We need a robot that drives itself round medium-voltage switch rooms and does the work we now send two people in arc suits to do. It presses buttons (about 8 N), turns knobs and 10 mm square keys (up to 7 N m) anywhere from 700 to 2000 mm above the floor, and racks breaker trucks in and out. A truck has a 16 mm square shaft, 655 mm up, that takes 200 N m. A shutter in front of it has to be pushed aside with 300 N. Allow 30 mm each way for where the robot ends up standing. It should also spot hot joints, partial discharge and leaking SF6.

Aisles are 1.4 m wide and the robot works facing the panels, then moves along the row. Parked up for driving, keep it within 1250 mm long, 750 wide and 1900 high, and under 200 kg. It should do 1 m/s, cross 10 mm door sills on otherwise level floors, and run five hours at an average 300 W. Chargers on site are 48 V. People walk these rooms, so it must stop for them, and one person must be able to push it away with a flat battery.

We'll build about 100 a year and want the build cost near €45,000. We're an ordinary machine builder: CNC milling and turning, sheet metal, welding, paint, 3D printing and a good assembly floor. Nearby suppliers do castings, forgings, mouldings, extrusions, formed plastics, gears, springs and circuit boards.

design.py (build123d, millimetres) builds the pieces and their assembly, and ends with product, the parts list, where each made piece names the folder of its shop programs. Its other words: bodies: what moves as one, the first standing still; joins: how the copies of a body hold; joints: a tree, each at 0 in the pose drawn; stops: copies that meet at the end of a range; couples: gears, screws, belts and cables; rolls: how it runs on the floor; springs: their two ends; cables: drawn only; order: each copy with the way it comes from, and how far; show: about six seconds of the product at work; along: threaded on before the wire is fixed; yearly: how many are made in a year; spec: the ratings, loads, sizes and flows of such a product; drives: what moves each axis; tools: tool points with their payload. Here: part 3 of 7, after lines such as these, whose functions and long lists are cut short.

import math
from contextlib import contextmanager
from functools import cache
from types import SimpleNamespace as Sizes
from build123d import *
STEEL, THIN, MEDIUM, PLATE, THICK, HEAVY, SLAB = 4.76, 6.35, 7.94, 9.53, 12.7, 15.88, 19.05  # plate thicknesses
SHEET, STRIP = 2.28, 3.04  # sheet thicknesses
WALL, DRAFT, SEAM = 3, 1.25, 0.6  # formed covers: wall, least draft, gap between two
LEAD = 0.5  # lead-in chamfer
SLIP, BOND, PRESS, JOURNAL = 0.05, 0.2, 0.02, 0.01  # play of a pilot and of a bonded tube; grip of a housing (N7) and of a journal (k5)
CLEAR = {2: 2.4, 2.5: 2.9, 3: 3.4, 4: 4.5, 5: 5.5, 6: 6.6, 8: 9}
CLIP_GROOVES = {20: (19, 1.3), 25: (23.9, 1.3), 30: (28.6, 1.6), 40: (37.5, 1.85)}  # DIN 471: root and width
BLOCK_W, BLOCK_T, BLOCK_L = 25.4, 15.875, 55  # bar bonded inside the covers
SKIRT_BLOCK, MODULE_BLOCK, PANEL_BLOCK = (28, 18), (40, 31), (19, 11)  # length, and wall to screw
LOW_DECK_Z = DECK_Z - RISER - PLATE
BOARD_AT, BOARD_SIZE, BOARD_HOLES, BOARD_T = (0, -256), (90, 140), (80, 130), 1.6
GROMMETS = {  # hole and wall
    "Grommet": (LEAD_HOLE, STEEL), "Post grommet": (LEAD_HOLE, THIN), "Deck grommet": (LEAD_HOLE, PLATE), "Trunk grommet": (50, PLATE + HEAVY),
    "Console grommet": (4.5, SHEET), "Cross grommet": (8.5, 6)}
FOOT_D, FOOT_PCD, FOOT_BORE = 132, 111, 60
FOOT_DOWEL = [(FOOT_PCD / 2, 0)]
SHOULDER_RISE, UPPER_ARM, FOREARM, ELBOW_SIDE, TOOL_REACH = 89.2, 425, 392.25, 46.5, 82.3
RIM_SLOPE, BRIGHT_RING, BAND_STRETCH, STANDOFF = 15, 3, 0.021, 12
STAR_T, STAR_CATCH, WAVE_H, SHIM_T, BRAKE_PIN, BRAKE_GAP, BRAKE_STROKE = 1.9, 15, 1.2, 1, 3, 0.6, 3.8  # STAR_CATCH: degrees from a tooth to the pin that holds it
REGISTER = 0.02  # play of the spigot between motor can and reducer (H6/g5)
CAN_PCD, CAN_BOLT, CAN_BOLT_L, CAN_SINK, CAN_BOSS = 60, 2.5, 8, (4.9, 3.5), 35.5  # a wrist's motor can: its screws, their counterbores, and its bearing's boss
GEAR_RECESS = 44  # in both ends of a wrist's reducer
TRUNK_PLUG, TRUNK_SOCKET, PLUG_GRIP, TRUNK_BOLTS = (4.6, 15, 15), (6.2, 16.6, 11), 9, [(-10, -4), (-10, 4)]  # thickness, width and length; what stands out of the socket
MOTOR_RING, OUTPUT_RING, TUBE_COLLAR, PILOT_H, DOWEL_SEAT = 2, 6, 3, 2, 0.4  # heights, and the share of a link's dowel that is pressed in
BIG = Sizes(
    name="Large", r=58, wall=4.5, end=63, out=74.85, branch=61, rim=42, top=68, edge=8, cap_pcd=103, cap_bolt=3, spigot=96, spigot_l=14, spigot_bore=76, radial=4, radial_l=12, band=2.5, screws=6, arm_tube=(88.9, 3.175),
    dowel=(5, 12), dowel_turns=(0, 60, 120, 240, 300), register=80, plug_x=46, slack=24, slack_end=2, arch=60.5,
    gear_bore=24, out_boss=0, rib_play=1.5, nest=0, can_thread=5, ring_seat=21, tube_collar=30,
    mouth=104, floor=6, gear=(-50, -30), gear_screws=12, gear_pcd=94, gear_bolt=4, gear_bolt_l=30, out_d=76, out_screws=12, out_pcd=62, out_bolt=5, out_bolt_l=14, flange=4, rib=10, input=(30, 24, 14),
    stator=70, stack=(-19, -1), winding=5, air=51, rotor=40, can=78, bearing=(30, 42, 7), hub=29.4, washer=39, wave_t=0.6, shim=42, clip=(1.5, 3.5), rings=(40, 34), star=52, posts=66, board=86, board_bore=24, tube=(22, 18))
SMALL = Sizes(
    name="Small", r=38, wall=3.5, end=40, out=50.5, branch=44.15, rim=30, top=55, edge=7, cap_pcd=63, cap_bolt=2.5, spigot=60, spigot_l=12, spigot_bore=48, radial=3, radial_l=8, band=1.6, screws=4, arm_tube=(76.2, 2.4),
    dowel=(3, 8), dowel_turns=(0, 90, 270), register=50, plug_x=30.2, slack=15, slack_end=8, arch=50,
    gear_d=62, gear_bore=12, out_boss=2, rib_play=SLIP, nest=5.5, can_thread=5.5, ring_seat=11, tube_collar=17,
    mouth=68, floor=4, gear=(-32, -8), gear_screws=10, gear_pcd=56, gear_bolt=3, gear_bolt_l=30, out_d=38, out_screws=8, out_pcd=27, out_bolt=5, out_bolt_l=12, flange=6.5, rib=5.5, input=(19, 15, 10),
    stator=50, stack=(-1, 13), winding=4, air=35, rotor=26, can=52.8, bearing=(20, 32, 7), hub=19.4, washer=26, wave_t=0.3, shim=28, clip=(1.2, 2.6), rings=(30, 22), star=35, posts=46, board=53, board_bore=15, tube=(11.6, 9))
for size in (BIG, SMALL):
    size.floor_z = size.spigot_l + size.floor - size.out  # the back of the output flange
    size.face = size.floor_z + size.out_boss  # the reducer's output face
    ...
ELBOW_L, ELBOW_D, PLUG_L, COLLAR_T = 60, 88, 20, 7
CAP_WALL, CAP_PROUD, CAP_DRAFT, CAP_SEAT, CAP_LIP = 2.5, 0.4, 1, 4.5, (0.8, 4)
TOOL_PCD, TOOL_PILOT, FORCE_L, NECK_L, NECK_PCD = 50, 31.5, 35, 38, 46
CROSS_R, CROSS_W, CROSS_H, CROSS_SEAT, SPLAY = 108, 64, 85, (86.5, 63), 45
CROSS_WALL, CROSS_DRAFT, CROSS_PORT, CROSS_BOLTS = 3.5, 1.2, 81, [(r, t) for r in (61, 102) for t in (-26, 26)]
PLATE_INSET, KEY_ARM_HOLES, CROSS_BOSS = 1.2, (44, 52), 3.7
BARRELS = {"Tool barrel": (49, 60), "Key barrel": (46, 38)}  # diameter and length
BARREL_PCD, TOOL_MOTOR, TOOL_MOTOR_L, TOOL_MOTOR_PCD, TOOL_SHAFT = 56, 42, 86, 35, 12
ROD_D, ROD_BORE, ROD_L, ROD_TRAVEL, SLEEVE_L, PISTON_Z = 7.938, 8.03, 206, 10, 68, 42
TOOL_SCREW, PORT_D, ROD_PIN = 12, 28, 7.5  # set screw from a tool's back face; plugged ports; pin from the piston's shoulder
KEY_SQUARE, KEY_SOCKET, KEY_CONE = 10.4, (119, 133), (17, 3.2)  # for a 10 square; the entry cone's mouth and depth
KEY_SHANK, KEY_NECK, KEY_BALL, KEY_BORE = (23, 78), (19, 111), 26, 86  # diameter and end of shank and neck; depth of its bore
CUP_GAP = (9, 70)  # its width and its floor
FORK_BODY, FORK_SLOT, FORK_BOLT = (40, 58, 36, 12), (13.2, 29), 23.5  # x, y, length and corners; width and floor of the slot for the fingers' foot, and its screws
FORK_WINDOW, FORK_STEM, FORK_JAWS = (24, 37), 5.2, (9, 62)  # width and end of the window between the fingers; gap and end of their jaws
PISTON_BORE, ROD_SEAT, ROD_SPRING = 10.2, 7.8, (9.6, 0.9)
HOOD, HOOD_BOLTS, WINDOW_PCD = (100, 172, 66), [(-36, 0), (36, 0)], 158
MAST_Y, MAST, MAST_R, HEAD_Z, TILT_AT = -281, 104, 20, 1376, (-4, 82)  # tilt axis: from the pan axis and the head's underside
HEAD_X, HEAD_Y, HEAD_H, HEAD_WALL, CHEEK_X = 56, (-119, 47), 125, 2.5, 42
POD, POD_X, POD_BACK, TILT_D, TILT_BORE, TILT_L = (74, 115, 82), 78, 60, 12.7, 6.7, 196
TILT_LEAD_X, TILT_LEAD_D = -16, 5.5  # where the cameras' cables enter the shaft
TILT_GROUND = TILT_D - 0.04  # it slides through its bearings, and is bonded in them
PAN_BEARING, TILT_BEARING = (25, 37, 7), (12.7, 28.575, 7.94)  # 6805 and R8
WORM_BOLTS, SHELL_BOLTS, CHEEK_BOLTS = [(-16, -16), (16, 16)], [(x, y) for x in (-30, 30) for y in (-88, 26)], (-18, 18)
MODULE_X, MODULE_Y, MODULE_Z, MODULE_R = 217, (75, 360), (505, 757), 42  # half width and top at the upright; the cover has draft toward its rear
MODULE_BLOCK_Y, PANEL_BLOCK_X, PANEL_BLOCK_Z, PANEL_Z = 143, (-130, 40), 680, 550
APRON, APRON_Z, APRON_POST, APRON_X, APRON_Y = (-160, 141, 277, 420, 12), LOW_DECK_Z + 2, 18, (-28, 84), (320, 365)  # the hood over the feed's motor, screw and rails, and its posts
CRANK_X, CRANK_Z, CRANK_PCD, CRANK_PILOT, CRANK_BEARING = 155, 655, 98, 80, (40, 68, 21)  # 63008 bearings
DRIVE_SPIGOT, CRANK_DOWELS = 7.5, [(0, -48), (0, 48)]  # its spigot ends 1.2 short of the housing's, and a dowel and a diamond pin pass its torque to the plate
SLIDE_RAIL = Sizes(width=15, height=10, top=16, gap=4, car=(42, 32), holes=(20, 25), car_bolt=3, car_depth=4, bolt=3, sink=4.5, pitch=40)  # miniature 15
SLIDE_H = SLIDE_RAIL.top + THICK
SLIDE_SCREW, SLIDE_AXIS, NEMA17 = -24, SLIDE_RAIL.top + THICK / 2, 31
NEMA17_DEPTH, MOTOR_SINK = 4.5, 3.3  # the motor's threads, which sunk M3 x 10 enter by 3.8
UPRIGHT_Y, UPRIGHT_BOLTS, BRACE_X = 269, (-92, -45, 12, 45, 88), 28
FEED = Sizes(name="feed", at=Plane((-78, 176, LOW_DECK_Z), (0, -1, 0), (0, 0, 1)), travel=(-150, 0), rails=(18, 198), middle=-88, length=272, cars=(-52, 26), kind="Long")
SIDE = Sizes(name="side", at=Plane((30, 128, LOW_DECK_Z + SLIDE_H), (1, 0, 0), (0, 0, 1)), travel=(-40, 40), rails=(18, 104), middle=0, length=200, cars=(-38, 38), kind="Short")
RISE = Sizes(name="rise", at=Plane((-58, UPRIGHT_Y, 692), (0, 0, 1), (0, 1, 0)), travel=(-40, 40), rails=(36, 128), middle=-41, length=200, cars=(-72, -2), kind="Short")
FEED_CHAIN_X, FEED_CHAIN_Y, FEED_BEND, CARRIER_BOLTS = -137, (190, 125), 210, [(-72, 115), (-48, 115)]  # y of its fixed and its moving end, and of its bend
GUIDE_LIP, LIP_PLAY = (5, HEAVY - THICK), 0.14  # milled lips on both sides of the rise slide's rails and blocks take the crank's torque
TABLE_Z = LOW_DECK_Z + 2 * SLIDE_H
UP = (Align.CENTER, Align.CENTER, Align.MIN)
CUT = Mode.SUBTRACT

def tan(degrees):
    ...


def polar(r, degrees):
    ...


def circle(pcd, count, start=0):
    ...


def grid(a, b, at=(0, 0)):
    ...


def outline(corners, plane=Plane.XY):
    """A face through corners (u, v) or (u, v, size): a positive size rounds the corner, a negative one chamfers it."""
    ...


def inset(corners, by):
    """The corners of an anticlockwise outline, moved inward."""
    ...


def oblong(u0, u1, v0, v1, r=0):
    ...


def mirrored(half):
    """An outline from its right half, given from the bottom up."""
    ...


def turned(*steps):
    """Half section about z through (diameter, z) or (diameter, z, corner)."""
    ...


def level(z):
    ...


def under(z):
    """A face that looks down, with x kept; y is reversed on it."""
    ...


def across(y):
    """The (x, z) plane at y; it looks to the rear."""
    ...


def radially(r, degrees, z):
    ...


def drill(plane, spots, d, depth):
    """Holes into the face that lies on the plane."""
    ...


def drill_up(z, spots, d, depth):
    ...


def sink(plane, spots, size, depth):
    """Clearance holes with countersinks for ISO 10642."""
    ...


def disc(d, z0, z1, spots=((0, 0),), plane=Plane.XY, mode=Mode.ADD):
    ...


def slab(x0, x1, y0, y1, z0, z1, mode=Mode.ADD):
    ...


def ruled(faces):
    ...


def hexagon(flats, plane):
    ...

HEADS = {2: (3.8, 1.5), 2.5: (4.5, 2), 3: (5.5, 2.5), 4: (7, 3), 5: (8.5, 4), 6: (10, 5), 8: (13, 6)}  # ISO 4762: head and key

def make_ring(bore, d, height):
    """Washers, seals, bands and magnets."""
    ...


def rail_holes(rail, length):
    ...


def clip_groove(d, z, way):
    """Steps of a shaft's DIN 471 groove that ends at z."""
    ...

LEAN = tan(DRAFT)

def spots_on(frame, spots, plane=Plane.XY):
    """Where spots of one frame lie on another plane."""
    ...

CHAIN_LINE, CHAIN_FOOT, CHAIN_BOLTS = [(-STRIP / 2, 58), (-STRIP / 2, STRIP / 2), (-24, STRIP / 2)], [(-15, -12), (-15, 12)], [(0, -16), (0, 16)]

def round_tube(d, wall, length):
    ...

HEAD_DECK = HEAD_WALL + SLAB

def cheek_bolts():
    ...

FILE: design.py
def make_head_base():
    seat, bore, top = 2 * PAN_BEARING[2], PAN_BEARING[1] - PRESS, level(SLAB)
    with BuildPart() as base:
        extrude(outline(mirrored([(38, -97, 4), (38, -44, 10), (52, -34, 4), (52, 34, 4)])), SLAB)
        revolve(turned((0, 0), (bore + 2 * LEAD, 0), (bore, LEAD), (bore, seat), (33, seat), (33, SLAB), (0, SLAB)), Axis.Z, mode=CUT)
        extrude(outline(oblong(-23, 23, -82, -34, 9)), SLAB, mode=CUT)
        drill(top, WORM_BOLTS, 3, 7)
        drill_up(0, SHELL_BOLTS, 3, 8)
        drill(top, cheek_bolts(), CLEAR[4], SLAB)
        drill_up(0, cheek_bolts(), 7.6, 5)
    return base.part


@cache
def make_head_cheek():
    """x and y are the head's y and z, from the tilt axis."""
    low = HEAD_DECK - TILT_AT[1]
    with BuildPart() as cheek:
        extrude(outline([(-27, low), (27, low), (27, 25, 8), (-27, 25, 8)]), MEDIUM)
        drill(level(MEDIUM), [(0, 0)], TILT_BEARING[1] - PRESS, MEDIUM)
        drill(level(MEDIUM), grid(32, 32), 3, MEDIUM)
        drill(Plane((0, low, MEDIUM / 2), (1, 0, 0), (0, -1, 0)), [(y, 0) for y in CHEEK_BOLTS], 4, 9)
    return cheek.part


POD_PIN = POD_X + 12

def make_tilt_shaft():
    with BuildPart() as shaft:
        disc(TILT_GROUND, -TILT_L / 2, TILT_L / 2)
        disc(TILT_BORE, -TILT_L / 2, TILT_L / 2, mode=CUT)
        drill(Plane.YZ.offset(TILT_D / 2), [(0, -POD_PIN), (0, POD_PIN)], 3, TILT_D / 2)
        drill(Plane.YZ.offset(TILT_D / 2), [(0, TILT_LEAD_X)], TILT_LEAD_D, TILT_D / 2)
    return shaft.part


@cache
def make_worm_case():
    """It seats on z = 0, about its hollow output."""
    with BuildPart() as case:
        extrude(outline(oblong(-21, 21, -27, 21, 3)), 29)
        extrude(outline(oblong(-8, 20, 0.5, 28.5, 3), across(-27)), 55)
        Hole(11.05)
        drill(level(29), WORM_BOLTS, CLEAR[3], 29)
    return case.part


@cache
def make_worm_output():
    with BuildPart() as output:
        revolve(turned((TILT_D, 1), (22, 1), (22, 39, -LEAD), (TILT_D, 39)), Axis.Z)
        drill(Plane.YZ.offset(11), [(0, 34.5)], 4, 8)
    return output.part


def head_shell(y0, y1):
    rear, front = HEAD_Y
    side = [(rear, 0, -15), (front, 0, -8), (front, HEAD_H, -12), (rear, HEAD_H, -15)]
    with BuildPart() as shell:
        extrude(outline(side, Plane.YZ), HEAD_X, both=True)
        fillet(shell.edges().filter_by(Axis.X, reverse=True), 4)
        extrude(outline([(*c[:2], c[2] + 1.5) for c in inset(side, HEAD_WALL)], Plane.YZ), HEAD_X - HEAD_WALL, both=True, mode=CUT)
        drill_up(0, [(0, 0)], 34, HEAD_WALL)
        disc(16, -HEAD_X, HEAD_X, [TILT_AT], Plane.YZ, CUT)
        sink(under(0), [(x, -y) for x, y in SHELL_BOLTS], 3, HEAD_WALL)
        slab(-100, 100, y0, y1, -1, 200, Mode.INTERSECT)
    return shell.part


def make_head_rear():
    return head_shell(-200, TILT_AT[0] - 0.15)


def make_head_front():
    return head_shell(TILT_AT[0] + 0.15, 200)


POD_FRONT, POD_MIDDLE = POD[1] - POD_BACK, POD_X + POD[0] / 2
BEZEL_BOLTS = grid(POD[0] - 17, POD[2] - 17)
LENS_X, EAR_X = 8, -24  # the camera and the discharge sensor in a bezel


@cache
def make_pod():
    """x runs outward along the tilt axis, y forward."""
    width, _, height = POD
    section = lambda less, y: outline(oblong(POD_X + less, POD_X + width - less, less - height / 2, height / 2 - less, 7 - less / 2), across(y))
    with BuildPart() as pod:
        add(ruled([section(4, -POD_BACK), section(0, 6 - POD_BACK), section(0, POD_FRONT)]))
        add(ruled([section(5.3, 2.5 - POD_BACK), section(2.5, 7 - POD_BACK), section(2.5, POD_FRONT)]), mode=CUT)
        disc(13, STRIP, 22, [(POD_MIDDLE + x, z) for x, z in BEZEL_BOLTS], across(POD_FRONT))
        disc(2.3, STRIP, 14, [(POD_MIDDLE + x, z) for x, z in BEZEL_BOLTS], across(POD_FRONT), CUT)
        disc(40, HEAD_X + 1.5, POD_X + 1, plane=Plane.YZ)
        extrude(outline(oblong(-11, 11, -11, 11, 4), Plane.YZ.offset(POD_X + 1)), TILT_L / 2 - POD_X - 1)
        disc(TILT_D + 0.2, HEAD_X, TILT_L / 2, plane=Plane.YZ, mode=CUT)
        drill(across(0), [(POD_PIN, 0)], CLEAR[3], 11)
    return pod.part


@cache
def make_pod_bezel():
    with BuildPart() as bezel:
        extrude(outline(oblong(2.8 - POD[0] / 2, POD[0] / 2 - 2.8, 2.8 - POD[2] / 2, POD[2] / 2 - 2.8, 5.5)), STRIP)
        drill(level(STRIP), [(LENS_X, 0)], 36.5, STRIP)
        drill(level(STRIP), [(EAR_X, 0)], 12.3, STRIP)
        drill(level(STRIP), BEZEL_BOLTS + [(LENS_X - 17, -21), (LENS_X + 17, 21)], CLEAR[3], STRIP)
    return bezel.part


@cache
def make_large_joint_housing():
    return joint_housing(BIG)


@cache
def make_large_joint_cap():
    return joint_cap(BIG)


@cache
def make_large_output_flange():
    return output_flange(BIG)


@cache
def make_large_motor_can():
    return motor_can(BIG)


@cache
def make_large_rotor_shaft():
    return rotor_shaft(BIG)


@cache
def make_large_brake_collar():
    return brake_collar(BIG)


@cache
def make_large_star_wheel():
    return star_wheel(BIG)


@cache
def make_large_cable_tube():
    return cable_tube(BIG)


@cache
def make_large_drive_board():
    return drive_board(BIG)


@cache
def make_large_tube_collar():
    return tube_collar(BIG)


@cache
def make_small_joint_housing():
    return joint_housing(SMALL)


@cache
def make_small_joint_cap():
    return joint_cap(SMALL)


@cache
def make_small_output_flange():
    return output_flange(SMALL)


@cache
def make_small_motor_can():
    return motor_can(SMALL)


@cache
def make_small_rotor_shaft():
    return rotor_shaft(SMALL)


@cache
def make_small_brake_collar():
    return brake_collar(SMALL)


@cache
def make_small_star_wheel():
    return star_wheel(SMALL)


@cache
def make_small_cable_tube():
    return cable_tube(SMALL)


@cache
def make_small_drive_board():
    return drive_board(SMALL)


def make_small_tube_collar():
    return tube_collar(SMALL)


# ---------------------------------------------------------------- arm joints
def rim_z(size, x):
    return size.rim + x * tan(RIM_SLOPE)


def beyond_rim(size, lift=0):
    """All that lies on the cap's side of a housing's slanted rim."""
    reach = size.r + 12
    return Solid.extrude(outline([(-reach, rim_z(size, -reach) + lift), (reach, rim_z(size, reach) + lift), (reach, 120), (-reach, 120)], across(-reach)), (0, 2 * reach, 0))


def cap_bolts(size):
    return circle(size.cap_pcd, 3, 60)


def gear_bolts(size):
    return circle(size.gear_pcd, size.gear_screws, 180 / size.gear_screws)


def output_bolts(size):
    return circle(size.out_pcd, size.out_screws)


def can_bolts():
    """Between the screws of a wrist's reducer."""
    return circle(CAN_PCD, SMALL.gear_screws)


def radial_planes(size, r, z):
    return [radially(r, (k + 0.5) * 360 / size.screws, z) for k in range(size.screws)]


def branch_frame(size):
    """On the shoulder of a housing's branch; z runs along the spigot."""
    return Plane((size.branch, 0, 0), (0, 0, 1), (1, 0, 0)).location


def spigot(size):
    """Steps from the shoulder to the bore of a spigot that enters an output flange."""
    return [(size.spigot, 0), (size.spigot, size.spigot_l - 0.3, -LEAD), (size.spigot_bore, size.spigot_l - 0.3)]


def spigot_holes(size, frame):
    """Threads for the radial screws, and holes for the dowels that share the link's torque; one place in their ring is left out, so that it fits one way only."""
    d, length = size.dowel
    for plane in radial_planes(size, size.spigot / 2, size.radial_z):
        drill(Plane(frame * plane.location), [(0, 0)], size.radial, (size.spigot - size.spigot_bore) / 2 + 0.5)
    drill(Plane(frame * Pos(0, 0, size.spigot_l - 0.3)), size.dowel_at, d + PRESS, (1 - DOWEL_SEAT) * length + 1)


def radial_holes(size, z):
    for plane in radial_planes(size, size.r, z):
        drill(plane, [(0, 0)], CLEAR[size.radial], size.r - size.spigot / 2 + 0.5)
        drill(plane, [(0, 0)], HEADS[size.radial][0] + 0.4, size.r - size.radial_r)


def housing_room(size, stock=0, prints=0):
    """What the core leaves hollow; the bores that are machined keep stock."""
    inner, end_wall, mouth = size.r - size.wall, size.branch - size.wall - 1, size.mouth - 2 * stock
    with BuildPart() as room:
        disc(2 * inner, size.rib_z, size.top + prints)
        disc(mouth, -size.end - prints, size.rib_z)
        disc(2 * (inner - 1), 0, end_wall, plane=Plane.YZ)
        disc(size.spigot_bore, 0, size.branch + size.spigot_l + prints, plane=Plane.YZ)
        slab(-size.r, end_wall, -size.r, size.r, size.rib_z, size.rib_z + size.rib, CUT)  # rib that carries the drive
        if stock:
            disc(size.mouth - 0.6, size.rib_z - stock, size.rib_z, mode=CUT)
        disc(size.can + size.rib_play - 2 * stock, size.rib_z - stock, size.rib_z + size.rib)
        for x, y in cap_bolts(size):
            disc(3 * size.cap_bolt + 1, rim_z(size, x) - 13, size.top + prints, [(x, y)], mode=CUT)
    return room.part


def joint_housing(size):
    with BuildPart() as housing:
        disc(2 * size.r, -size.end, size.top)
        disc(2 * size.r - 2, 0, size.branch, plane=Plane.YZ)
        revolve(branch_frame(size) * turned((size.spigot_bore, 0), *spigot(size)), Axis.X)
        add(housing_room(size), mode=CUT)
        add(beyond_rim(size), mode=CUT)
        with Locations((0, 0, -size.end)):
            Cone(size.mouth / 2 + LEAD, size.mouth / 2, LEAD, align=UP, mode=CUT)
        drill_up(size.rib_z, *((gear_bolts(size), size.gear_bolt) if size is BIG else (can_bolts(), CAN_BOLT)), size.rib)
        for x, y in cap_bolts(size):
            drill(level(rim_z(size, x) + 2), [(x, y)], size.cap_bolt, 9)
        spigot_holes(size, branch_frame(size))
    return housing.part


def cap_hollow(size):
    """The inside of a cap, less its screw bosses, which are joined to the wall."""
    bore = 2 * (size.r + CAP_PROUD - CAP_WALL)
    with BuildPart() as hollow:
        revolve(turned((0, 0), (bore + 2 * size.rim * tan(CAP_DRAFT), 0), (bore, size.rim), (2 * size.r - 8, size.top - 3.5 - CAP_WALL, size.edge - CAP_WALL), (size.r, size.top - CAP_WALL), (0, size.top - CAP_WALL)), Axis.Z)
        with BuildSketch():
            with PolarLocations(size.cap_pcd / 2 + 6, 3, 60):
                SlotCenterToCenter(12, HEADS[size.cap_bolt][0] + 2.8)
        extrude(amount=size.top, taper=-CAP_DRAFT, mode=CUT)
    return hollow.part


def joint_cap(size):
    across_rim, well = 2 * (size.r + CAP_PROUD), HEADS[size.cap_bolt][0] / 2 + 0.3
    with BuildPart() as cap:
        revolve(turned((0, 0), (across_rim + 2 * size.rim * tan(CAP_DRAFT), 0), (across_rim, size.rim), (2 * size.r - 3, size.top - 3.5, size.edge), (size.r, size.top, 2 * size.r), (0, size.top)), Axis.Z)
        with BuildPart(mode=Mode.PRIVATE) as lip:
            with Locations((0, 0, size.rim)):
                Cone(across_rim / 2 + CAP_LIP[0] + size.rim * tan(CAP_DRAFT), across_rim / 2 + CAP_LIP[0] - size.rim * tan(CAP_DRAFT), 2 * size.rim)
            add(beyond_rim(size, CAP_LIP[1]), mode=CUT)
        add(lip.part)
        add(cap_hollow(size), mode=CUT)
        add(beyond_rim(size), mode=Mode.INTERSECT)
        drill(level(size.top), cap_bolts(size), CLEAR[size.cap_bolt], size.top)
        for x, y in cap_bolts(size):
            with Locations((x, y, rim_z(size, x) + CAP_SEAT)):
                Cone(well, well + size.top * tan(CAP_DRAFT), size.top, align=UP, mode=CUT)
    return cap.part


def seal_z(size):
    return size.floor_z - 3.3


def output_flange(size):
    """Its pilot centres it on the reducer's output."""
    cup, band, neck, groove = size.spigot_l - size.out, 2 * (size.r - size.band), size.mouth - 0.5, size.mouth - 2.5
    pilot, seat = size.face + PILOT_H, size.tube[0] + 1
    with BuildPart() as flange:
        revolve(turned((size.spigot + SLIP, -size.out, -LEAD), (2 * size.r, -size.out, -LEAD), (2 * size.r, BRIGHT_RING - size.out), (band, BRIGHT_RING - size.out), (band, -size.end - 0.5), (neck, -size.end - 0.5),
                       (neck, seal_z(size) - 1), (groove, seal_z(size) - 1), (groove, seal_z(size) + 1), (neck, seal_z(size) + 1), (neck, size.floor_z, -LEAD),
                       (size.out_d + 4, size.floor_z), (size.out_d + 4, pilot), (size.out_d + SLIP, pilot, -0.3), (size.out_d + SLIP, size.face), (seat, size.face), (seat, cup), (size.spigot + SLIP, cup)), Axis.Z)
        drill(level(size.face), output_bolts(size), CLEAR[size.out_bolt], size.floor + size.out_boss)
        drill(level(size.floor_z), size.dowel_at, size.dowel[0] - PRESS, size.floor)
        radial_holes(size, size.radial_z - size.out)
    return flange.part


def solenoid_frame(size):
    """On the motor can, at the tip of the drawn-in pin; y points away from the axis."""
    return Pos(0, size.star / 2 + BRAKE_GAP, size.can_top)


def trunk_frame(size):
    """On the motor can, where the trunk's socket overhangs it; the plug is reached through the branch."""
    return Pos(size.plug_x, 0, size.can_top)


def board_posts(size):
    return circle(size.posts, 3, 30)


def lead_hole(size):
    return polar(size.posts / 2 - 2.2, 210)


SOLENOID_BOLTS, PIN_Z, PIN_GUIDE, ARMATURE = [(-9.5, 4), (9.5, 4)], 1 + STAR_T / 2, 4, (6, 3)


def winding_room(size):
    """Section of the groove round the bearing's boss, for the stator's end winding."""
    return turned(*oblong(CAN_BOSS, size.stator - 3, size.bearing_z, size.shield))


def motor_can(size):
    """Its register for the reducer is turned in one chucking with the seats of stator and bearing. A large can's is a spigot, and its flange floats in the housing;
    a small can takes the reducer's spigot in the stator's bore, carries the reducer, and is centred in the housing's rib."""
    low, seat, mouth, register = size.gear[1], size.bearing_z + size.bearing[2], min(size.shield, size.bearing_z), size.register - REGISTER
    bore = size.stator + SLIP if size is BIG else size.register + REGISTER
    foot = [(bore, low - PILOT_H, -LEAD), (register, low - PILOT_H, -0.3), (register, low)] if size is BIG else [(bore, low, -0.3)]
    with BuildPart() as can:
        revolve(turned(*foot, (size.mouth - 0.3, low), (size.mouth - 0.3, size.rib_z, -LEAD), (size.can, size.rib_z), (size.can, size.can_top, -LEAD), (size.bearing[1] - 4, size.can_top), (size.bearing[1] - 4, seat),
                       (size.bearing[1] - PRESS, seat), (size.bearing[1] - PRESS, mouth, -LEAD), (size.stator - 3, mouth), (size.stator - 3, size.stack[1]), (bore, size.stack[1])), Axis.Z)
        if size is BIG:
            drill(level(size.rib_z), gear_bolts(size), CLEAR[size.gear_bolt], size.flange)
        else:
            revolve(winding_room(size), Axis.Z, mode=CUT)
            drill_up(low, gear_bolts(size), size.gear_bolt, size.flange)
            drill_up(low, can_bolts(), CLEAR[CAN_BOLT], size.flange)
            drill_up(low, can_bolts(), *CAN_SINK)
        drill(level(size.can_top), board_posts(size), 3, size.can_thread)
        drill(level(size.can_top), spots_on(solenoid_frame(size), SOLENOID_BOLTS) + spots_on(trunk_frame(size), TRUNK_BOLTS), 2, size.can_thread)
        drill(level(size.can_top), [lead_hole(size)], 4.5, 10)
    return can.part


def rotor_shaft(size):
    """Above its bearing it carries the brake's clutch under a circlip, and the encoder ring, bonded against a shoulder of its own."""
    shaft, bore, reach = size.input
    low, journal, neck, top = size.gear[1] + 1, size.bearing[0] + JOURNAL, size.bearing[0] - SLIP, size.ring_z + MOTOR_RING
    seat_end = min(size.stack[1] + 1, size.bearing_z - 1)
    with BuildPart() as rotor:
        revolve(turned((shaft + 0.03, low, -LEAD), (size.rotor + 3, low, -LEAD), (size.rotor + 3, size.stack[0]), (size.rotor - 0.04, size.stack[0]), (size.rotor - 0.04, seat_end, -LEAD), (size.bearing[0] + 3, seat_end), (size.bearing[0] + 3, size.bearing_z),
                       (journal, size.bearing_z), (journal, size.star_z), (neck, size.star_z + 0.3), *clip_groove(neck, size.shim_z + SHIM_T + size.clip[0], 1), (neck, size.ring_z),
                       (size.hub - 0.03, size.ring_z), (size.hub - 0.03, top, -0.3), (bore, top), (bore, low + reach - 1), (shaft + 0.03, low + reach - 1)), Axis.Z)
    return rotor.part


def brake_collar(size):
    """Pressed down on the bearing's inner ring; the star wheel slips on its face."""
    bore, low = size.bearing[0] - PRESS, size.bearing_z + size.bearing[2]
    with BuildPart() as collar:
        revolve(turned((bore, low, -0.2), (size.bearing[0] + 3, low), (size.bearing[0] + 3, low + 0.5), (size.bearing[1] - 5, low + 0.5), (size.bearing[1] - 5, size.star_z), (bore, size.star_z)), Axis.Z)
    return collar.part


def star_wheel(size):
    """The brake's pin drops between its six teeth. Their flanks are undercut to lie parallel to the pin, so that the load can't push it out."""
    tip, root = size.star / 2, size.star / 2 - BRAKE_STROKE
    flank = lambda r: STAR_CATCH - math.degrees(math.asin(BRAKE_PIN / 2 / r))
    with BuildPart() as star:
        extrude(outline([(*polar(r, 60 * k + side * flank(r)), 0.4) for k in range(6) for r, side in ((root, -1), (tip, -1), (tip, 1), (root, 1))]), STAR_T)
        Hole(size.bearing[0] / 2 + 0.1)
    return star.part


def cable_tube(size):
    """Pressed into the output flange up to its collar; the output's encoder ring sits on the shoulder at its top."""
    (d, bore), cup, ring = size.tube, size.spigot_l - size.out, size.tube_top - OUTPUT_RING
    with BuildPart() as tube:
        revolve(turned((bore, cup - TUBE_COLLAR, -LEAD), (size.tube_collar, cup - TUBE_COLLAR, -LEAD), (size.tube_collar, cup), (d + 1 + 2 * PRESS, cup), (d + 1 + 2 * PRESS, size.floor_z), (d, size.floor_z + 1), (d, ring),
                       (size.ring_seat - PRESS, ring), (size.ring_seat - PRESS, size.tube_top, -0.2), (bore, size.tube_top, -0.3)), Axis.Z)
    return tube.part


def make_tube_bush(size):
    """It lines a mouth of the cable tube, on which its collar bears at z = 0."""
    bore = size.tube[1]
    with BuildPart() as bush:
        revolve(turned((bore - 1, -6), (bore + 0.1, -6, -0.2), (bore + 0.1, 0), (bore + 2, 0), (bore + 2, 1.2), (bore - 1, 1.2, 1)), Axis.Z)
    return bush.part


@cache
def make_trunk_plug():
    """It enters its socket along z; one corner is cut off as its key."""
    t, width, length = TRUNK_PLUG
    with BuildPart() as plug:
        extrude(outline([(-t / 2, -width / 2), (t / 2, -width / 2), (t / 2, width / 2, -1.5), (-t / 2, width / 2)], level(-PLUG_GRIP)), length)
    return plug.part


@cache
def make_trunk_socket():
    """Its foot and its mouth lie on z = 0, and its leads leave at the top."""
    t, width, length = TRUNK_SOCKET
    with BuildPart() as socket:
        extrude(outline(oblong(-t / 2, t / 2, -width / 2, width / 2, 1.2)), length)
        extrude(outline(oblong(TRUNK_BOLTS[0][0] - 2, 0, -6.5, 6.5, 1)), 1.5)
        add(make_trunk_plug(), mode=CUT)
        drill(level(1.5), TRUNK_BOLTS, CLEAR[2], 1.5)
    return socket.part


PLUG_PEG = (-37.1, -15.1)  # of the large board's motor plug


def drive_board(size):
    with BuildPart() as board:
        Cylinder(size.board / 2, BOARD_T, align=UP)
        Hole(size.board_bore / 2)
        drill(level(BOARD_T), board_posts(size), 3.2, BOARD_T)
        if size is BIG:
            drill(level(BOARD_T), [PLUG_PEG], 1.6, BOARD_T)
    return board.part


def make_reducer_ring(size):
    """Fixed spline and outer ring of the crossed roller bearing."""
    (front, back), case = size.gear, size.mouth - SLIP if size is BIG else size.gear_d
    with BuildPart() as ring:
        revolve(turned((size.out_d + 0.1, front), (case, front, -LEAD), (case, back, -LEAD), (size.input[0] + 0.1, back), (size.input[0] + 0.1, back - 3), (size.out_d + 0.1, back - 3)), Axis.Z)
        if size is BIG:
            revolve(turned(*oblong(size.stator - 1, size.register, back - PILOT_H - 0.2, back)), Axis.Z, mode=CUT)  # register for the motor
        else:
            revolve(turned(*oblong(GEAR_RECESS, size.register, back, back + PILOT_H)), Axis.Z)  # spigot for the motor
            drill_up(front, [(0, 0)], GEAR_RECESS, PILOT_H)
        drill(level(back), gear_bolts(size), CLEAR[size.gear_bolt], back - front)
    return ring.part


def make_reducer_output(size):
    """Driven spline and inner ring."""
    top = size.gear[1] - 3.05
    with BuildPart() as output:
        revolve(turned((size.gear_bore, size.face), (size.out_d, size.face, -LEAD), (size.out_d, top), (size.input[0] + 8.1, top), (size.input[0] + 8.1, top - 11.05), (size.gear_bore, top - 11.05)), Axis.Z)
        drill_up(size.face, output_bolts(size), size.out_bolt, size.out_thread)
    return output.part


def make_wave_generator(size):
    shaft, bore, reach = size.input
    back = size.gear[1]
    with BuildPart() as wave:
        revolve(turned((bore, back - 14.05), (shaft + 8, back - 14.05), (shaft + 8, back - 3.05), (shaft, back - 3.05), (shaft, back + reach, -LEAD), (bore, back + reach)), Axis.Z)
    return wave.part


def make_stator(size):
    """The end windings are drawn at their largest outline."""
    (low, high), coil = size.stack, size.stator - 5
    with BuildPart() as stator:
        revolve(turned((size.air, low), (size.air + 2, low), (size.air + 2, low - size.winding), (coil, low - size.winding), (coil, low), (size.stator, low), (size.stator, high), (coil, high), (coil, high + size.winding),
                       (size.air + 2, high + size.winding), (size.air + 2, high), (size.air, high)), Axis.Z)
    return stator.part


def make_rotor(size):
    return make_ring(size.rotor, size.air - 1, size.stack[1] - size.stack[0])


def make_wave_washer(size):
    """Four waves; it stands 0.2 higher than its room."""
    height, t = WAVE_H + 0.2, size.wave_t
    with BuildPart() as washer:
        add(make_ring(size.bearing[0] + 0.3, size.washer, height))
        for k in range(8):
            face, floor = (height, t) if k % 2 else (0, height - t)
            add(ruled([outline([(face, -r * tan(35)), (floor, -r * tan(10)), (floor, r * tan(10)), (face, r * tan(35))], radially(r, 45 * k, 0)) for r in (5, size.washer / 2 + 1)]), mode=CUT)
    return washer.part


def make_rotor_circlip(size):
    """DIN 471; it tapers from its back to its gap."""
    root, (t, back) = CLIP_GROOVES[size.bearing[0]][0], size.clip
    with BuildPart() as clip:
        disc(root + 1.5 * back, 0, t, [(-back / 4, 0)])
        disc(root, 0, t, mode=CUT)
        slab(0, root, -2, 2, 0, t, CUT)
    return clip.part


def make_output_ring(size):
    """Its hub takes a set screw."""
    with BuildPart() as ring:
        add(make_ring(size.ring_seat, size.rings[1], OUTPUT_RING))
        drill(Plane.YZ.offset(size.rings[1] / 2), [(0, OUTPUT_RING / 2)], 2.5, size.rings[1] / 2)
    return ring.part


def make_band(size):
    """It is stretched over the flange's screws: the bore is the free one, the outside as it lies."""
    return make_ring(round(2 * (size.r - size.band) * (1 - BAND_STRETCH), 1), 2 * size.r, size.out - size.end - 0.55 - BRIGHT_RING)


@cache
def make_solenoid():
    """Its spring pushes the pin out when the current stops."""
    width, length = ARMATURE
    with BuildPart() as solenoid:
        slab(-7, 7, 0.2, 14, 0, 9)
        slab(-12, 12, 1.5, 6.5, 0, 1.5)
        drill(level(1.5), SOLENOID_BOLTS, CLEAR[2], 1.5)
        slab(-width / 2 - 0.1, width / 2 + 0.1, PIN_GUIDE, PIN_GUIDE + BRAKE_STROKE + length, 0.35, 9, CUT)
        disc(BRAKE_PIN + 0.1, -PIN_GUIDE, 0, [(0, PIN_Z)], Plane.XZ, CUT)
    return solenoid.part


@cache
def make_brake_pin():
    """It is drawn in, clear of the star wheel."""
    (width, length), front = ARMATURE, PIN_GUIDE + BRAKE_STROKE
    with BuildPart() as pin:
        slab(-width / 2, width / 2, front, front + length, PIN_Z - BRAKE_PIN / 2, 8)
        disc(BRAKE_PIN, -front, 0, [(0, PIN_Z)], Plane.XZ)
    return pin.part


def tube_bore(size):
    return size.arm_tube[0] - 2 * size.arm_tube[1]


def tube_collar(size):
    """It takes a branch's spigot at z = 0, and is bonded into an arm tube."""
    neck, plug, floor = size.spigot_l + COLLAR_T, tube_bore(size) - BOND, size.spigot_bore - 8
    flare = [(2 * size.r - 2.4, 0, -LEAD), (2 * size.r - 2.4, neck - 3), (size.arm_tube[0] + 4, neck)] if size is BIG else [(2 * size.r, 0, -LEAD), (2 * size.r, neck)]
    with BuildPart() as collar:
        revolve(turned((size.spigot + SLIP, 0, -LEAD), *flare, (plug, neck), (plug, neck + PLUG_L, -1), (plug - 6, neck + PLUG_L), (plug - 6, neck), (floor, neck), (floor, size.spigot_l), (size.spigot + SLIP, size.spigot_l)), Axis.Z)
        drill_up(size.spigot_l, size.dowel_at, size.dowel[0] - PRESS, DOWEL_SEAT * size.dowel[1] + 0.2)
        radial_holes(size, size.radial_z)
    return collar.part


def collar_end(size):
    return size.branch + size.spigot_l + COLLAR_T


def make_upper_tube():
    return round_tube(*BIG.arm_tube, UPPER_ARM - 2 * collar_end(BIG))


def make_forearm_tube():
    return round_tube(*SMALL.arm_tube, FOREARM - collar_end(SMALL) - ELBOW_L)


def elbow_bend(wall):
    """Round sections that swing from the joint's flange to the forearm."""
    rings = []
    for k in range(5):
        part = k / 4
        r, way = BIG.r - 1 + (ELBOW_D / 2 + 1 - BIG.r) * part, polar(1, 90 * part)
        reach = ELBOW_L + (ELBOW_SIDE - ELBOW_L) * part
        rings.append(Wire.make_circle(r - wall, Plane((ELBOW_L - reach * way[0], 0, ELBOW_SIDE - reach * way[1]), (0, 1, 0), (way[1], 0, -way[0]))))
    return Solid.make_loft(rings)


ELBOW_FRAME = Pos(0, 0, ELBOW_SIDE)


def elbow_ends():
    """The spigot for the joint's flange, and the plug that is bonded into the forearm."""
    plug = tube_bore(SMALL) - BOND
    with BuildPart() as ends:
        revolve(ELBOW_FRAME * turned((BIG.spigot_bore, -5), (2 * BIG.r - 10, -5), (2 * BIG.r - 5, 0), *spigot(BIG)), Axis.Z)
        revolve(Plane.YZ.offset(ELBOW_L).location * turned((plug - 10, -5), (ELBOW_D - 7, -5), (ELBOW_D - 3, 0), (plug, 0), (plug, PLUG_L, -LEAD), (plug - 10, PLUG_L)), Axis.X)
    return ends.part


def make_elbow():
    """z runs along the joint's axis and x along the forearm."""
    with BuildPart() as elbow:
        add(elbow_bend(0))
        add(elbow_bend(BIG.wall), mode=CUT)
        add(elbow_ends())
        spigot_holes(BIG, ELBOW_FRAME)
    return elbow.part


FOOT_H, FOOT_SEAT, FOOT_HOLE = SHOULDER_RISE - BIG.out, 6, 40
FOOT_SOCKET = Pos(14, 0, -4) * Rot(0, 180, 0)  # the trunk's socket hangs under the foot
FOOT_NOTCH = oblong(FOOT_PCD / 2 - 7, FOOT_D / 2 + 14, -7, 7, 6)  # round a screw's head


def make_arm_foot():
    with BuildPart() as foot:
        revolve(turned((FOOT_HOLE, -4), (FOOT_BORE, -4, -LEAD), (FOOT_BORE, 0), (FOOT_D, 0, -LEAD), (FOOT_D, FOOT_H - 5), (2 * BIG.r + 2, FOOT_H), *[(d, z + FOOT_H, *more) for d, z, *more in spigot(BIG)], (BIG.spigot_bore, 6), (FOOT_HOLE, 6, -LEAD)), Axis.Z)
        drill(level(FOOT_H), circle(FOOT_PCD, 4, 45), CLEAR[8], FOOT_H)
        for turn in range(45, 360, 90):
            extrude(outline(FOOT_NOTCH, level(FOOT_SEAT).rotated((0, 0, turn))), FOOT_H, mode=CUT)
        drill_up(0, FOOT_DOWEL, 6 + PRESS, 10)
        drill(Plane(FOOT_SOCKET), TRUNK_BOLTS, 2, 5)
        spigot_holes(BIG, Pos(0, 0, FOOT_H))
    return foot.part


def make_tool_flange():
    """ISO 9409-1-50-4-M6 on its lower face."""
    face = SMALL.out - TOOL_REACH
    with BuildPart() as flange:
        revolve(turned((TOOL_PILOT, face, -LEAD), (63, face, -LEAD), (63, face + 7), (75, face + 7, -1), (75, 0, -LEAD), *spigot(SMALL), (SMALL.spigot_bore, -14), (20, -14), (20, face + 6), (TOOL_PILOT, face + 6)), Axis.Z)
        drill_up(face, circle(TOOL_PCD, 4, 45), 6, 10)
        drill_up(face, [(TOOL_PCD / 2, 0)], 6 + PRESS, 7)  # dowel
        spigot_holes(SMALL, Location())
    return flange.part


# ---------------------------------------------------------------- tool head
SEATS = {"fork": 0, "cup": 90, "key": 180, "rod": 270}
TOOL_SOCKET = Rot(0, 0, 45) * Pos(-7, 0)  # the trunk's last socket, on the cross plate


def seat_frame(turn):
    """On one of the cross's four slanted seats; z runs along the tool."""
    return Rot(0, 0, turn) * Pos(CROSS_SEAT[0], 0, CROSS_SEAT[1]) * Rot(0, SPLAY, 0)


def cross_corners():
    half = CROSS_W / 2
    return [(*spots_on(Rot(0, 0, turn), [(x, y)])[0], r) for turn in SEATS.values() for x, y, r in ((CROSS_R, -half, 8), (CROSS_R, half, 8), (half, half, 4))]


def cross_bolts():
    return [spot for turn in SEATS.values() for spot in spots_on(Rot(0, 0, turn), CROSS_BOLTS)]


def cross_block(wall, draft, height, seat, start=0):
    """The cross drawn along z, less what lies beyond its seats."""
    with BuildPart() as block:
        extrude(outline(inset(cross_corners(), wall + start * tan(draft)), level(start)), height - start, taper=draft)
        with Locations(*[seat_frame(turn) * Pos(0, 0, seat) for turn in SEATS.values()]):
            Box(130, CROSS_W + 2, 60, align=UP, mode=CUT)
    return block.part


def cross_casting(stock=0, start=0):
    with BuildPart() as cross:
        add(cross_block(0, CROSS_DRAFT, CROSS_H, stock, start))
        add(cross_block(CROSS_WALL, 1.5, CROSS_H - 6, -7, start), mode=CUT)
        with BuildPart(mode=Mode.PRIVATE) as bosses:
            for turn, r, t in [(turn, *bolt) for turn in SEATS.values() for bolt in CROSS_BOLTS]:
                foot = oblong(r - CROSS_BOSS, r + CROSS_BOSS + 8 * (r > CROSS_PORT), *sorted((t - math.copysign(CROSS_BOSS, t), 1.4 * t)), CROSS_BOSS - 0.5)
                add(Rot(0, 0, turn) * ruled([outline(inset(foot, -z * tan(CROSS_DRAFT)), level(z)) for z in (start, CROSS_H)]))
            add(cross_block(1.5, CROSS_DRAFT, CROSS_H - 2, -3, start), mode=Mode.INTERSECT)
        add(bosses.part)
    return cross.part


def make_tool_cross():
    with BuildPart() as cross:
        add(cross_casting())
        for turn in SEATS.values():
            drill(Plane(seat_frame(turn)), [(0, 0)], TOOL_MOTOR + 1, 12)
            drill(Plane(seat_frame(turn)), circle(BARREL_PCD, 4, 45), 3, 7)
        drill_up(0, cross_bolts(), 3, 8)
        drill(level(CROSS_H), HOOD_BOLTS, 4, 6)
        drill(level(CROSS_H), [(0, 0)], *GROMMETS["Cross grommet"])
    return cross.part


def make_cross_plate():
    top = level(THIN)
    with BuildPart() as plate:
        extrude(outline(inset(cross_corners(), PLATE_INSET)), THIN)
        drill(top, circle(2 * CROSS_PORT, 4), PORT_D, THIN)
        drill(top, [(0, 0)], 28, THIN)
        sink(under(0), cross_bolts(), 3, THIN)
        drill(top, circle(NECK_PCD, 4), CLEAR[5], THIN)
        drill(top, spots_on(TOOL_SOCKET, TRUNK_BOLTS), 2, THIN)
        drill(top, [spot for turn in SEATS.values() for spot in spots_on(Rot(0, 0, turn) * Pos(CROSS_PORT, 0), circle(40, 4, -90)[:3])], 3.3, THIN)  # vents
        drill(top, [polar(r, SEATS["key"]) for r in KEY_ARM_HOLES], 3.3, THIN)
    return plate.part


def make_force_sensor():
    with BuildPart() as sensor:
        revolve(turned((16, -5), (TOOL_PILOT - SLIP, -5, -LEAD), (TOOL_PILOT - SLIP, 0), (72, 0, -1), (72, FORCE_L, -1), (16, FORCE_L)), Axis.Z)
        disc(6, -5, 0, [(TOOL_PCD / 2, 0)])  # locating pin
        drill(level(FORCE_L), circle(TOOL_PCD, 4, 45), CLEAR[6], FORCE_L)
        drill(level(FORCE_L), circle(TOOL_PCD, 4, 45), 11, FORCE_L - 8)
        drill(level(FORCE_L), circle(NECK_PCD, 4), 5, 12)
    return sensor.part


def make_tool_neck():
    with BuildPart() as neck:
        revolve(turned((37, 0), (60, 0, -LEAD), (60, NECK_L - 16), (75, NECK_L - 6), (75, NECK_L, -LEAD), (37, NECK_L)), Axis.Z)
        drill(level(NECK_L), circle(NECK_PCD, 4), CLEAR[5], NECK_L)
    return neck.part


def seat_flange():
    return [(62, 0, -LEAD), (62, 4, -LEAD)]


def motor_barrel(d, length):
    with BuildPart() as barrel:
        revolve(turned((TOOL_MOTOR + 0.5, 0), *seat_flange(), (d, 4), (d, length, -1.5), (25.1, length), (25.1, length - 5), (TOOL_MOTOR + 0.5, length - 5)), Axis.Z)
        drill(level(4), circle(BARREL_PCD, 4, 45), CLEAR[3], 4)
        sink(level(length), circle(TOOL_MOTOR_PCD, 4), 3, 5)
    return barrel.part


@cache
def make_tool_barrel():
    return motor_barrel(*BARRELS["Tool barrel"])


def make_key_barrel():
    return motor_barrel(*BARRELS["Key barrel"])


@cache
def make_tool_motor():
    """Its face lies on z = 0."""
    with BuildPart() as motor:
        revolve(turned((0, -TOOL_MOTOR_L), (34, -TOOL_MOTOR_L), (34, 8 - TOOL_MOTOR_L), (TOOL_MOTOR - 2, 8 - TOOL_MOTOR_L), (TOOL_MOTOR - 2, -52), (TOOL_MOTOR, -52), (TOOL_MOTOR, 0), (25, 0), (25, 3), (TOOL_SHAFT + 0.1, 3), (TOOL_SHAFT + 0.1, -15), (0, -15)), Axis.Z)
        drill(Plane.XY, circle(TOOL_MOTOR_PCD, 4), 3, 8)
    return motor.part


@cache
def make_tool_motor_shaft():
    with BuildPart() as shaft:
        revolve(turned((0, -14.95), (TOOL_SHAFT, -14.95), (TOOL_SHAFT, 26, -LEAD), (0, 26)), Axis.Z)
        drill(Plane.YZ.offset(TOOL_SHAFT / 2), [(0, TOOL_SCREW + 6)], 5.1, TOOL_SHAFT / 2)  # the tool's set screw drives in it
    return shaft.part


def tool_bore():
    """Steps of the bore in which a tool takes the motor's shaft."""
    return [(0, 22), (TOOL_SHAFT + 0.02, 22), (TOOL_SHAFT + 0.02, 0, -LEAD)]


def tool_screw(d):
    drill(Plane.YZ.offset(d / 2), [(0, TOOL_SCREW)], 5, d / 2)


def tool_gap(width, floor):
    slab(-30, 30, -width / 2, width / 2, floor, 100, CUT)

def make_socket_key():
    """It is hollow, and ends in a ball with a socket for a drawer's 10 mm square. The cone finds the square while the arm yields to its force sensor; the key then turns until it slips on."""
    (floor, front), (shank, step), (neck, ball), half = KEY_SOCKET, KEY_SHANK, KEY_NECK, KEY_SQUARE / 2
    with BuildPart() as key:
        revolve(turned(*tool_bore(), (shank, 0, -LEAD), (shank, step), (neck, step + 6), (neck, ball), (KEY_BALL, ball + 4, 8), (KEY_BALL, front - 6, 9), (KEY_CONE[0] + 2, front), (KEY_CONE[0], front),
                       (KEY_SQUARE + 0.2, front - KEY_CONE[1]), (KEY_SQUARE + 0.2, front - KEY_BORE), (0, front - KEY_BORE)), Axis.Z)
        slab(-half, half, -half, half, floor, front, CUT)
        tool_screw(shank)
    return key.part


FORK_BOLTS = [(0, -FORK_BOLT), (0, FORK_BOLT)]


def fork_block():
    x, y, length, r = FORK_BODY
    with BuildPart() as block:
        extrude(outline(oblong(-x / 2, x / 2, -y / 2, y / 2, r)), length)
        drill_up(0, [(0, 0)], TOOL_SHAFT + 0.02, 22)
    return block.part


def make_fork_body():
    """The fingers' foot lies flush in a slot across its flat end."""
    side = FORK_BODY[0] / 2
    with BuildPart() as body:
        add(fork_block())
        slab(-FORK_SLOT[0] / 2, FORK_SLOT[0] / 2, -40, 40, FORK_SLOT[1], 40, CUT)
        drill(level(FORK_SLOT[1]), FORK_BOLTS, 4, 11)
        drill(Plane.YZ.offset(side), [(0, TOOL_SCREW)], 5, side)
    return body.part


def make_fork_fingers():
    """Two slim fingers on one foot; y runs along them. Their jaws straddle a changeover knob's blade, and the window takes a key's bow."""
    (window, reach), (gap, tip), foot = FORK_WINDOW, FORK_JAWS, FORK_BODY[2] - FORK_SLOT[1]
    inner, outer, half = window / 2, window / 2 + FORK_STEM, FORK_BODY[1] / 2
    finger = [(outer, foot, 1), (outer, reach + 8, 10), (gap / 2 + 6, tip, 2), (gap / 2 + 1.5, tip, 1), (gap / 2, tip - 5, 3), (gap / 2, reach + 3, 1), (inner, reach - 2, 5), (inner, foot, 2)]
    with BuildPart() as fingers:
        extrude(outline(mirrored([(half, 0), (half, foot), *finger])), THICK)
        sink(Plane((0, foot, THICK / 2), (0, 0, 1), (0, 1, 0)), FORK_BOLTS, 4, foot)
    return fingers.part


def make_knob_cup():
    """A slotted cup for small knobs and keys."""
    with BuildPart() as cup:
        revolve(turned(*tool_bore(), (24, 0, -LEAD), (24, 46), (40, 54), (40, 82, -1), (30, 82, -1), (30, 62), (0, 62)), Axis.Z)
        tool_gap(*CUP_GAP)
        tool_screw(24)
    return cup.part


def make_rod_sleeve():
    with BuildPart() as sleeve:
        revolve(turned((12, 0), *seat_flange(), (27, 4, 1), (27, SLEEVE_L - 6), (16, SLEEVE_L), (ROD_BORE, SLEEVE_L), (ROD_BORE, PISTON_Z + 12), (PISTON_BORE, PISTON_Z + 12), (PISTON_BORE, 15), (12, 15)), Axis.Z)
        drill(level(4), circle(BARREL_PCD, 4, 45), CLEAR[3], 4)
    return sleeve.part


PLUG_SCREW = 12


def make_rod_piston():
    """The rod is pressed and pinned into its front; its tail guides the spring and ends the stroke."""
    tail = PLUG_SCREW + ROD_TRAVEL - PISTON_Z
    with BuildPart() as piston:
        revolve(turned((0, tail), (7, tail, -LEAD), (7, 0), (PISTON_BORE - 0.1, 0, -0.2), (PISTON_BORE - 0.1, 12, -0.2), (ROD_SEAT, 12), (ROD_SEAT, 3), (0, 3)), Axis.Z)
        drill(Plane.YZ.offset(PISTON_BORE / 2), [(0, ROD_PIN)], 2 - PRESS, PISTON_BORE)
    return piston.part


def make_button_rod():
    with BuildPart() as rod:
        Cylinder(ROD_D / 2, ROD_L - PISTON_Z - 3, align=UP)
        drill(Plane.YZ.offset(ROD_D / 2), [(0, ROD_PIN - 3)], 2.05, ROD_D)
    return rod.part


def make_rod_spring():
    return round_tube(*ROD_SPRING, PISTON_Z - PLUG_SCREW)


def octagon(flats, z):
    return outline([(*spot, 3) for spot in circle(flats / math.cos(math.pi / 8), 8, 22.5)], level(z))


def make_camera_hood():
    back, front, length = HOOD
    with BuildPart() as hood:
        add(ruled([octagon(back, 0), octagon(front, length - 22), octagon(front, length)]))
        add(ruled([octagon(back - 2, 3), octagon(front - 5, length - 21), octagon(front - 5, length - WALL)]), mode=CUT)
        extrude(octagon(front - 3.4, length), -WALL, mode=CUT)
        disc(10, length - 20, length - WALL, circle(WINDOW_PCD, 4))
        drill(level(length - WALL), circle(WINDOW_PCD, 4), 2.3, 9)
        slab(-12, 12, -34, 34, 0, length - 32)  # camera's seat
        drill(level(length), [(0, 0)], 12.5, length)
        drill(level(length), [(0, -22), (0, 22)], CLEAR[3], length)
        drill_up(0, [(0, -22), (0, 22)], 6.5, length - 36)
        drill(level(8), HOOD_BOLTS, CLEAR[4], 8)
    return hood.part


def make_hood_window():
    with BuildPart() as window:
        extrude(octagon(HOOD[1] - 3.8, 0), WALL)
        drill(level(WALL), circle(WINDOW_PCD, 4), CLEAR[3], WALL)
    return window.part


# ---------------------------------------------------------------- cranking module
MOTOR_GAP, NUT_BLOCK_BOLTS, MOTOR_PLATE_BOLTS = 19, [(0, 8), (0, 30)], (-8, 8)


def motor_face(slide):
    """Along the travel, where a slide's motor seats on its plate."""
    return slide.travel[0] - MOTOR_GAP - PLATE


def slide_spots(slide):
    """In a slide's own frame: what is fixed to its seat, and what to its table."""
    return Sizes(
        rails=[(slide.middle + u, v) for v in slide.rails for u in rail_holes(SLIDE_RAIL, slide.length)],
        motor=[(motor_face(slide) + PLATE / 2, SLIDE_SCREW + v) for v in MOTOR_PLATE_BOLTS],
        stops=[(end + way * (SLAB / 2 + 3), SLIDE_SCREW - 16) for end, way in zip(slide.travel, (-1, 1))],
        cars=[spot for u in slide.cars for v in slide.rails for spot in grid(*SLIDE_RAIL.holes, (u, v))])


def flat_of(slide):
    """The plane in which a slide's plates are drawn."""
    return Plane.ZX if slide is RISE else Plane.XY


def slide_seat(slide, top, t):
    spots, on = slide_spots(slide), lambda some: spots_on(slide.at.location, some, flat_of(slide))
    drill(top, on(spots.rails), 3, t)
    drill(top, on(spots.motor), CLEAR[4], t)
    drill(top, on(spots.stops), 6 - PRESS, t)  # dowels


def slide_table(slide):
    on = lambda some: spots_on(slide.at.location, some, flat_of(slide))
    sink(level(THICK), on(slide_spots(slide).cars), 3, THICK)
    drill(level(THICK), on(NUT_BLOCK_BOLTS), 5, THICK)


APRON_BOLTS, APRON_TOP = [(x, y) for x in APRON_X for y in APRON_Y], LOW_DECK_Z + SLIDE_H + APRON_POST + WALL


def make_feed_table():
    with BuildPart() as table:
        prongs = [(x + u, y, 4) for x in APRON_X[::-1] for u, y in ((8, 250), (8, APRON_Y[1] + 8), (-8, APRON_Y[1] + 8), (-8, 250))]
        extrude(outline([(-78, 82, 4), (138, 82, 4), (138, 250, 4), *prongs, (-78, 250, 4)]), THICK)
        extrude(outline(oblong(-35, 95, 164, 214, 13)), THICK, mode=CUT)
        slide_table(FEED)
        slide_seat(SIDE, level(THICK), THICK)
        drill(level(THICK), CARRIER_BOLTS + APRON_BOLTS, 4, THICK)
    return table.part


def apron_body(wall):
    """It runs on past the apron's open rear and lower edge; with a wall, the room inside it."""
    x0, x1, rear, front, r = APRON
    with BuildPart() as body:
        extrude(outline(inset(oblong(x0, x1, rear - 25, front, r), wall), level(APRON_Z - 10)), APRON_TOP - wall - APRON_Z + 10, taper=3)
        fillet(body.edges().group_by(Axis.Z)[-1], 7 - wall)
    return body.part


def make_feed_apron():
    """It rides on the feed table, and covers the feed's motor, screw and rails ahead of the module."""
    with BuildPart() as apron:
        add(apron_body(0))
        add(apron_body(WALL), mode=CUT)
        slab(-200, 200, APRON[2], 500, APRON_Z, 600, Mode.INTERSECT)
        drill(level(APRON_TOP), APRON_BOLTS, CLEAR[4], WALL)
    return apron.part


@cache
def make_apron_post():
    with BuildPart() as post:
        extrude(hexagon(7, Plane.XY), APRON_POST)
        disc(4, -8, 0)
        drill(level(APRON_POST), [(0, 0)], 4, 10)
    return post.part


def make_chain_carrier():
    """It lies under the feed table, and holds the moving end of the feed's chain."""
    x, y, (inner, row) = FEED_CHAIN_X, FEED_CHAIN_Y[1], CARRIER_BOLTS[1]
    with BuildPart() as carrier:
        extrude(outline([(x - 12, y - 22, 3), (inner + 8, y - 22, 3), (inner + 8, row + 11, 3), (x + 12, row + 11, 5), (x + 12, y + 22, 3), (x - 12, y + 22, 3)]), STRIP)
        drill(level(STRIP), CARRIER_BOLTS, CLEAR[4], STRIP)
        drill(level(STRIP), spots_on(Pos(x, y), CHAIN_BOLTS), 4, STRIP)
    return carrier.part


def module_flank(s, y, z):
    """On the inside of the cover's drafted flank; z points outward, and y forward along it."""
    return Pos(s * (MODULE_X - WALL + (y - UPRIGHT_Y + THICK) * LEAN), y, z) * Rot(0, 0, -s * DRAFT) * Rot(0, 90 * s, 0)


MODULE_SEATS = [module_flank(s, MODULE_BLOCK_Y, TABLE_Z + BLOCK_T / 2) * Rot(0, 0, 90) for s in (-1, 1)]
TABLE_BOLTS = [tuple((seat * Pos(0, 0, -MODULE_BLOCK[1])).position)[:2] for seat in MODULE_SEATS]
MODULE_BOLTS = [(x, UPRIGHT_Y - THICK / 2) for x in (-85, 40)]
BRACE_FOOT, BRACE_BACK = (216, 242), (600, 690)


def make_side_table():
    front = UPRIGHT_Y - THICK
    with BuildPart() as table:
        extrude(outline(mirrored([(191, 128, 4), (191, 200, 4), (130, 200, 15), (105, front, 2)])), THICK)
        for window in (oblong(-170, -35, 146, 182, 13), oblong(95, 170, 146, 182, 13), oblong(-25, 85, 172, 202, 13)):
            extrude(outline(window), THICK, mode=CUT)
        slide_table(SIDE)
        drill(level(THICK), [(BRACE_X, y) for y in BRACE_FOOT], CLEAR[5], THICK)
        sink(under(0), [(x, -y) for x, y in TABLE_BOLTS], 5, THICK)  # the left one passes over the feed's chain
        drill(across(front - 14), [(x, THICK / 2) for x in UPRIGHT_BOLTS], 6, 14)
    return table.part


def lip_rows(width):
    """From and to, across the rise slide, of the lips beside rails or blocks of that width."""
    return [sorted(RISE.at.origin.X + v + side * ((width + LIP_PLAY) / 2 + more) for more in (0, GUIDE_LIP[0])) for v in RISE.rails for side in (-1, 1)]


def make_upright():
    """x and y are the robot's z and x."""
    with BuildPart() as upright:
        extrude(outline(oblong(TABLE_Z - THICK, MODULE_Z[1] - WALL, -108, 99, 4)), THICK)
        for row in lip_rows(SLIDE_RAIL.width):
            slab(TABLE_Z - THICK, MODULE_Z[1] - WALL, *row, THICK, THICK + GUIDE_LIP[1])
        drill(Plane((MODULE_Z[1] - WALL, 0, THICK / 2), (0, 1, 0), (1, 0, 0)), [(x, 0) for x, _ in MODULE_BOLTS], 4, 8.5)
        drill(level(THICK), [(TABLE_Z - THICK / 2, x) for x in UPRIGHT_BOLTS], CLEAR[6], THICK)
        drill(level(THICK), [(z, BRACE_X) for z in BRACE_BACK], CLEAR[5], THICK)
        slide_seat(RISE, level(THICK), THICK)
    return upright.part


def make_brace():
    """x and y are the robot's y and z."""
    front = UPRIGHT_Y - THICK
    with BuildPart() as brace:
        extrude(outline([(204, TABLE_Z), (front, TABLE_Z), (front, 705), (front - 18, 705, 5), (204, 575, 10)]), PLATE)
        drill(Plane((0, TABLE_Z, PLATE / 2), (1, 0, 0), (0, -1, 0)), [(y, 0) for y in BRACE_FOOT], 5, 10)
        drill(Plane((front, 0, PLATE / 2), (0, 1, 0), (1, 0, 0)), [(z, 0) for z in BRACE_BACK], 5, 10)
    return brace.part


def crank_bolts():
    return circle(CRANK_PCD, 4, 45)


def make_crank_plate():
    """x and y are the robot's z and x."""
    with BuildPart() as plate:
        extrude(outline([(CRANK_Z - 55, -58, 4), (CRANK_Z + 55, -58, 4), (CRANK_Z + 55, CRANK_X + 55, 54), (CRANK_Z - 55, CRANK_X + 55, 54)]), THICK)
        for row in lip_rows(SLIDE_RAIL.car[1]):
            slab(CRANK_Z - 55, CRANK_Z + 55, *row, -GUIDE_LIP[1], 0)
        extrude(outline(oblong(CRANK_Z - 35, CRANK_Z + 35, 6, 42, 13)), THICK, mode=CUT)
        drill(level(THICK), [(CRANK_Z, CRANK_X)], CRANK_PILOT + 0.3, THICK)
        drill(level(THICK), [(CRANK_Z + u, CRANK_X + v) for u, v in crank_bolts()], CLEAR[6], THICK)
        drill(level(THICK), [(CRANK_Z + u, CRANK_X + v) for u, v in CRANK_DOWELS], 6 - PRESS, THICK)
        slide_table(RISE)
    return plate.part


@cache
def make_slide_motor_plate():
    """y runs up from the slide's seat; the motor seats on z = 0."""
    with BuildPart() as plate:
        extrude(outline([(-22, 0), (22, 0), (22, 43, 2), (-22, 43, 2)]), PLATE)
        drill(level(PLATE), [(0, SLIDE_AXIS)], 22.3, PLATE)
        drill(level(PLATE), grid(NEMA17, NEMA17, (0, SLIDE_AXIS)), CLEAR[3], PLATE)
        drill(level(PLATE), grid(NEMA17, NEMA17, (0, SLIDE_AXIS)), HEADS[3][0] + 1, MOTOR_SINK)
        drill(Plane((0, 0, PLATE / 2), (1, 0, 0), (0, -1, 0)), [(v, 0) for v in MOTOR_PLATE_BOLTS], 4, 8.5)
    return plate.part


SLIDE_NUT_BOLTS = [(-11, 0), (11, 0)]


@cache
def make_nut_block():
    """x runs across the slide from the table's edge and y up from its seat. The nut has room in its bore: it is screwed tight with the table at the motor's end, where the lead screw centres it."""
    with BuildPart() as block:
        extrude(outline([(SLIDE_SCREW - 20, 7, 1), (-4.5, 7, 1), (-4.5, SLIDE_H, 4.2), (37, SLIDE_H), (37, SLIDE_H + 7, 1), (-8, SLIDE_H + 7, 5), (-12, 38), (SLIDE_SCREW - 20, 38, 3)]), SLAB)
        drill(level(SLAB), [(SLIDE_SCREW, SLIDE_AXIS)], 15.5, SLAB)
        drill(level(SLAB), [(SLIDE_SCREW + u, SLIDE_AXIS + v) for u, v in SLIDE_NUT_BOLTS], 3, 8)
        drill(Plane((0, SLIDE_H + 7, SLAB / 2), (0, 0, 1), (0, 1, 0)), NUT_BLOCK_BOLTS, CLEAR[5], 7)
    return block.part


@cache
def make_stepper():
    """NEMA 17; its face lies on z = 0."""
    with BuildPart() as motor:
        extrude(outline(oblong(-21, 21, -21, 21, -4)), -56)
        disc(22, 0, 2)
        drill(level(2), [(0, 0)], 8.1, 42)
        drill(Plane.XY, grid(NEMA17, NEMA17), 3, NEMA17_DEPTH)
    return motor.part


def make_stepper_screw(slide):
    with BuildPart() as screw:
        disc(8, -39.95, slide.travel[1] - motor_face(slide) + 18)
    return screw.part


@cache
def make_slide_nut():
    with BuildPart() as nut:
        disc(29, 0, 4)
        slab(-15, 15, -9, 9, 0, 4, Mode.INTERSECT)
        disc(15, -16, 0)
        Hole(4.05)
        drill(level(4), SLIDE_NUT_BOLTS, 3.5, 4)
    return nut.part


CRANK_GLAND = Plane((0, -210, -127), (1, 0, 0), (0, -1, 0))
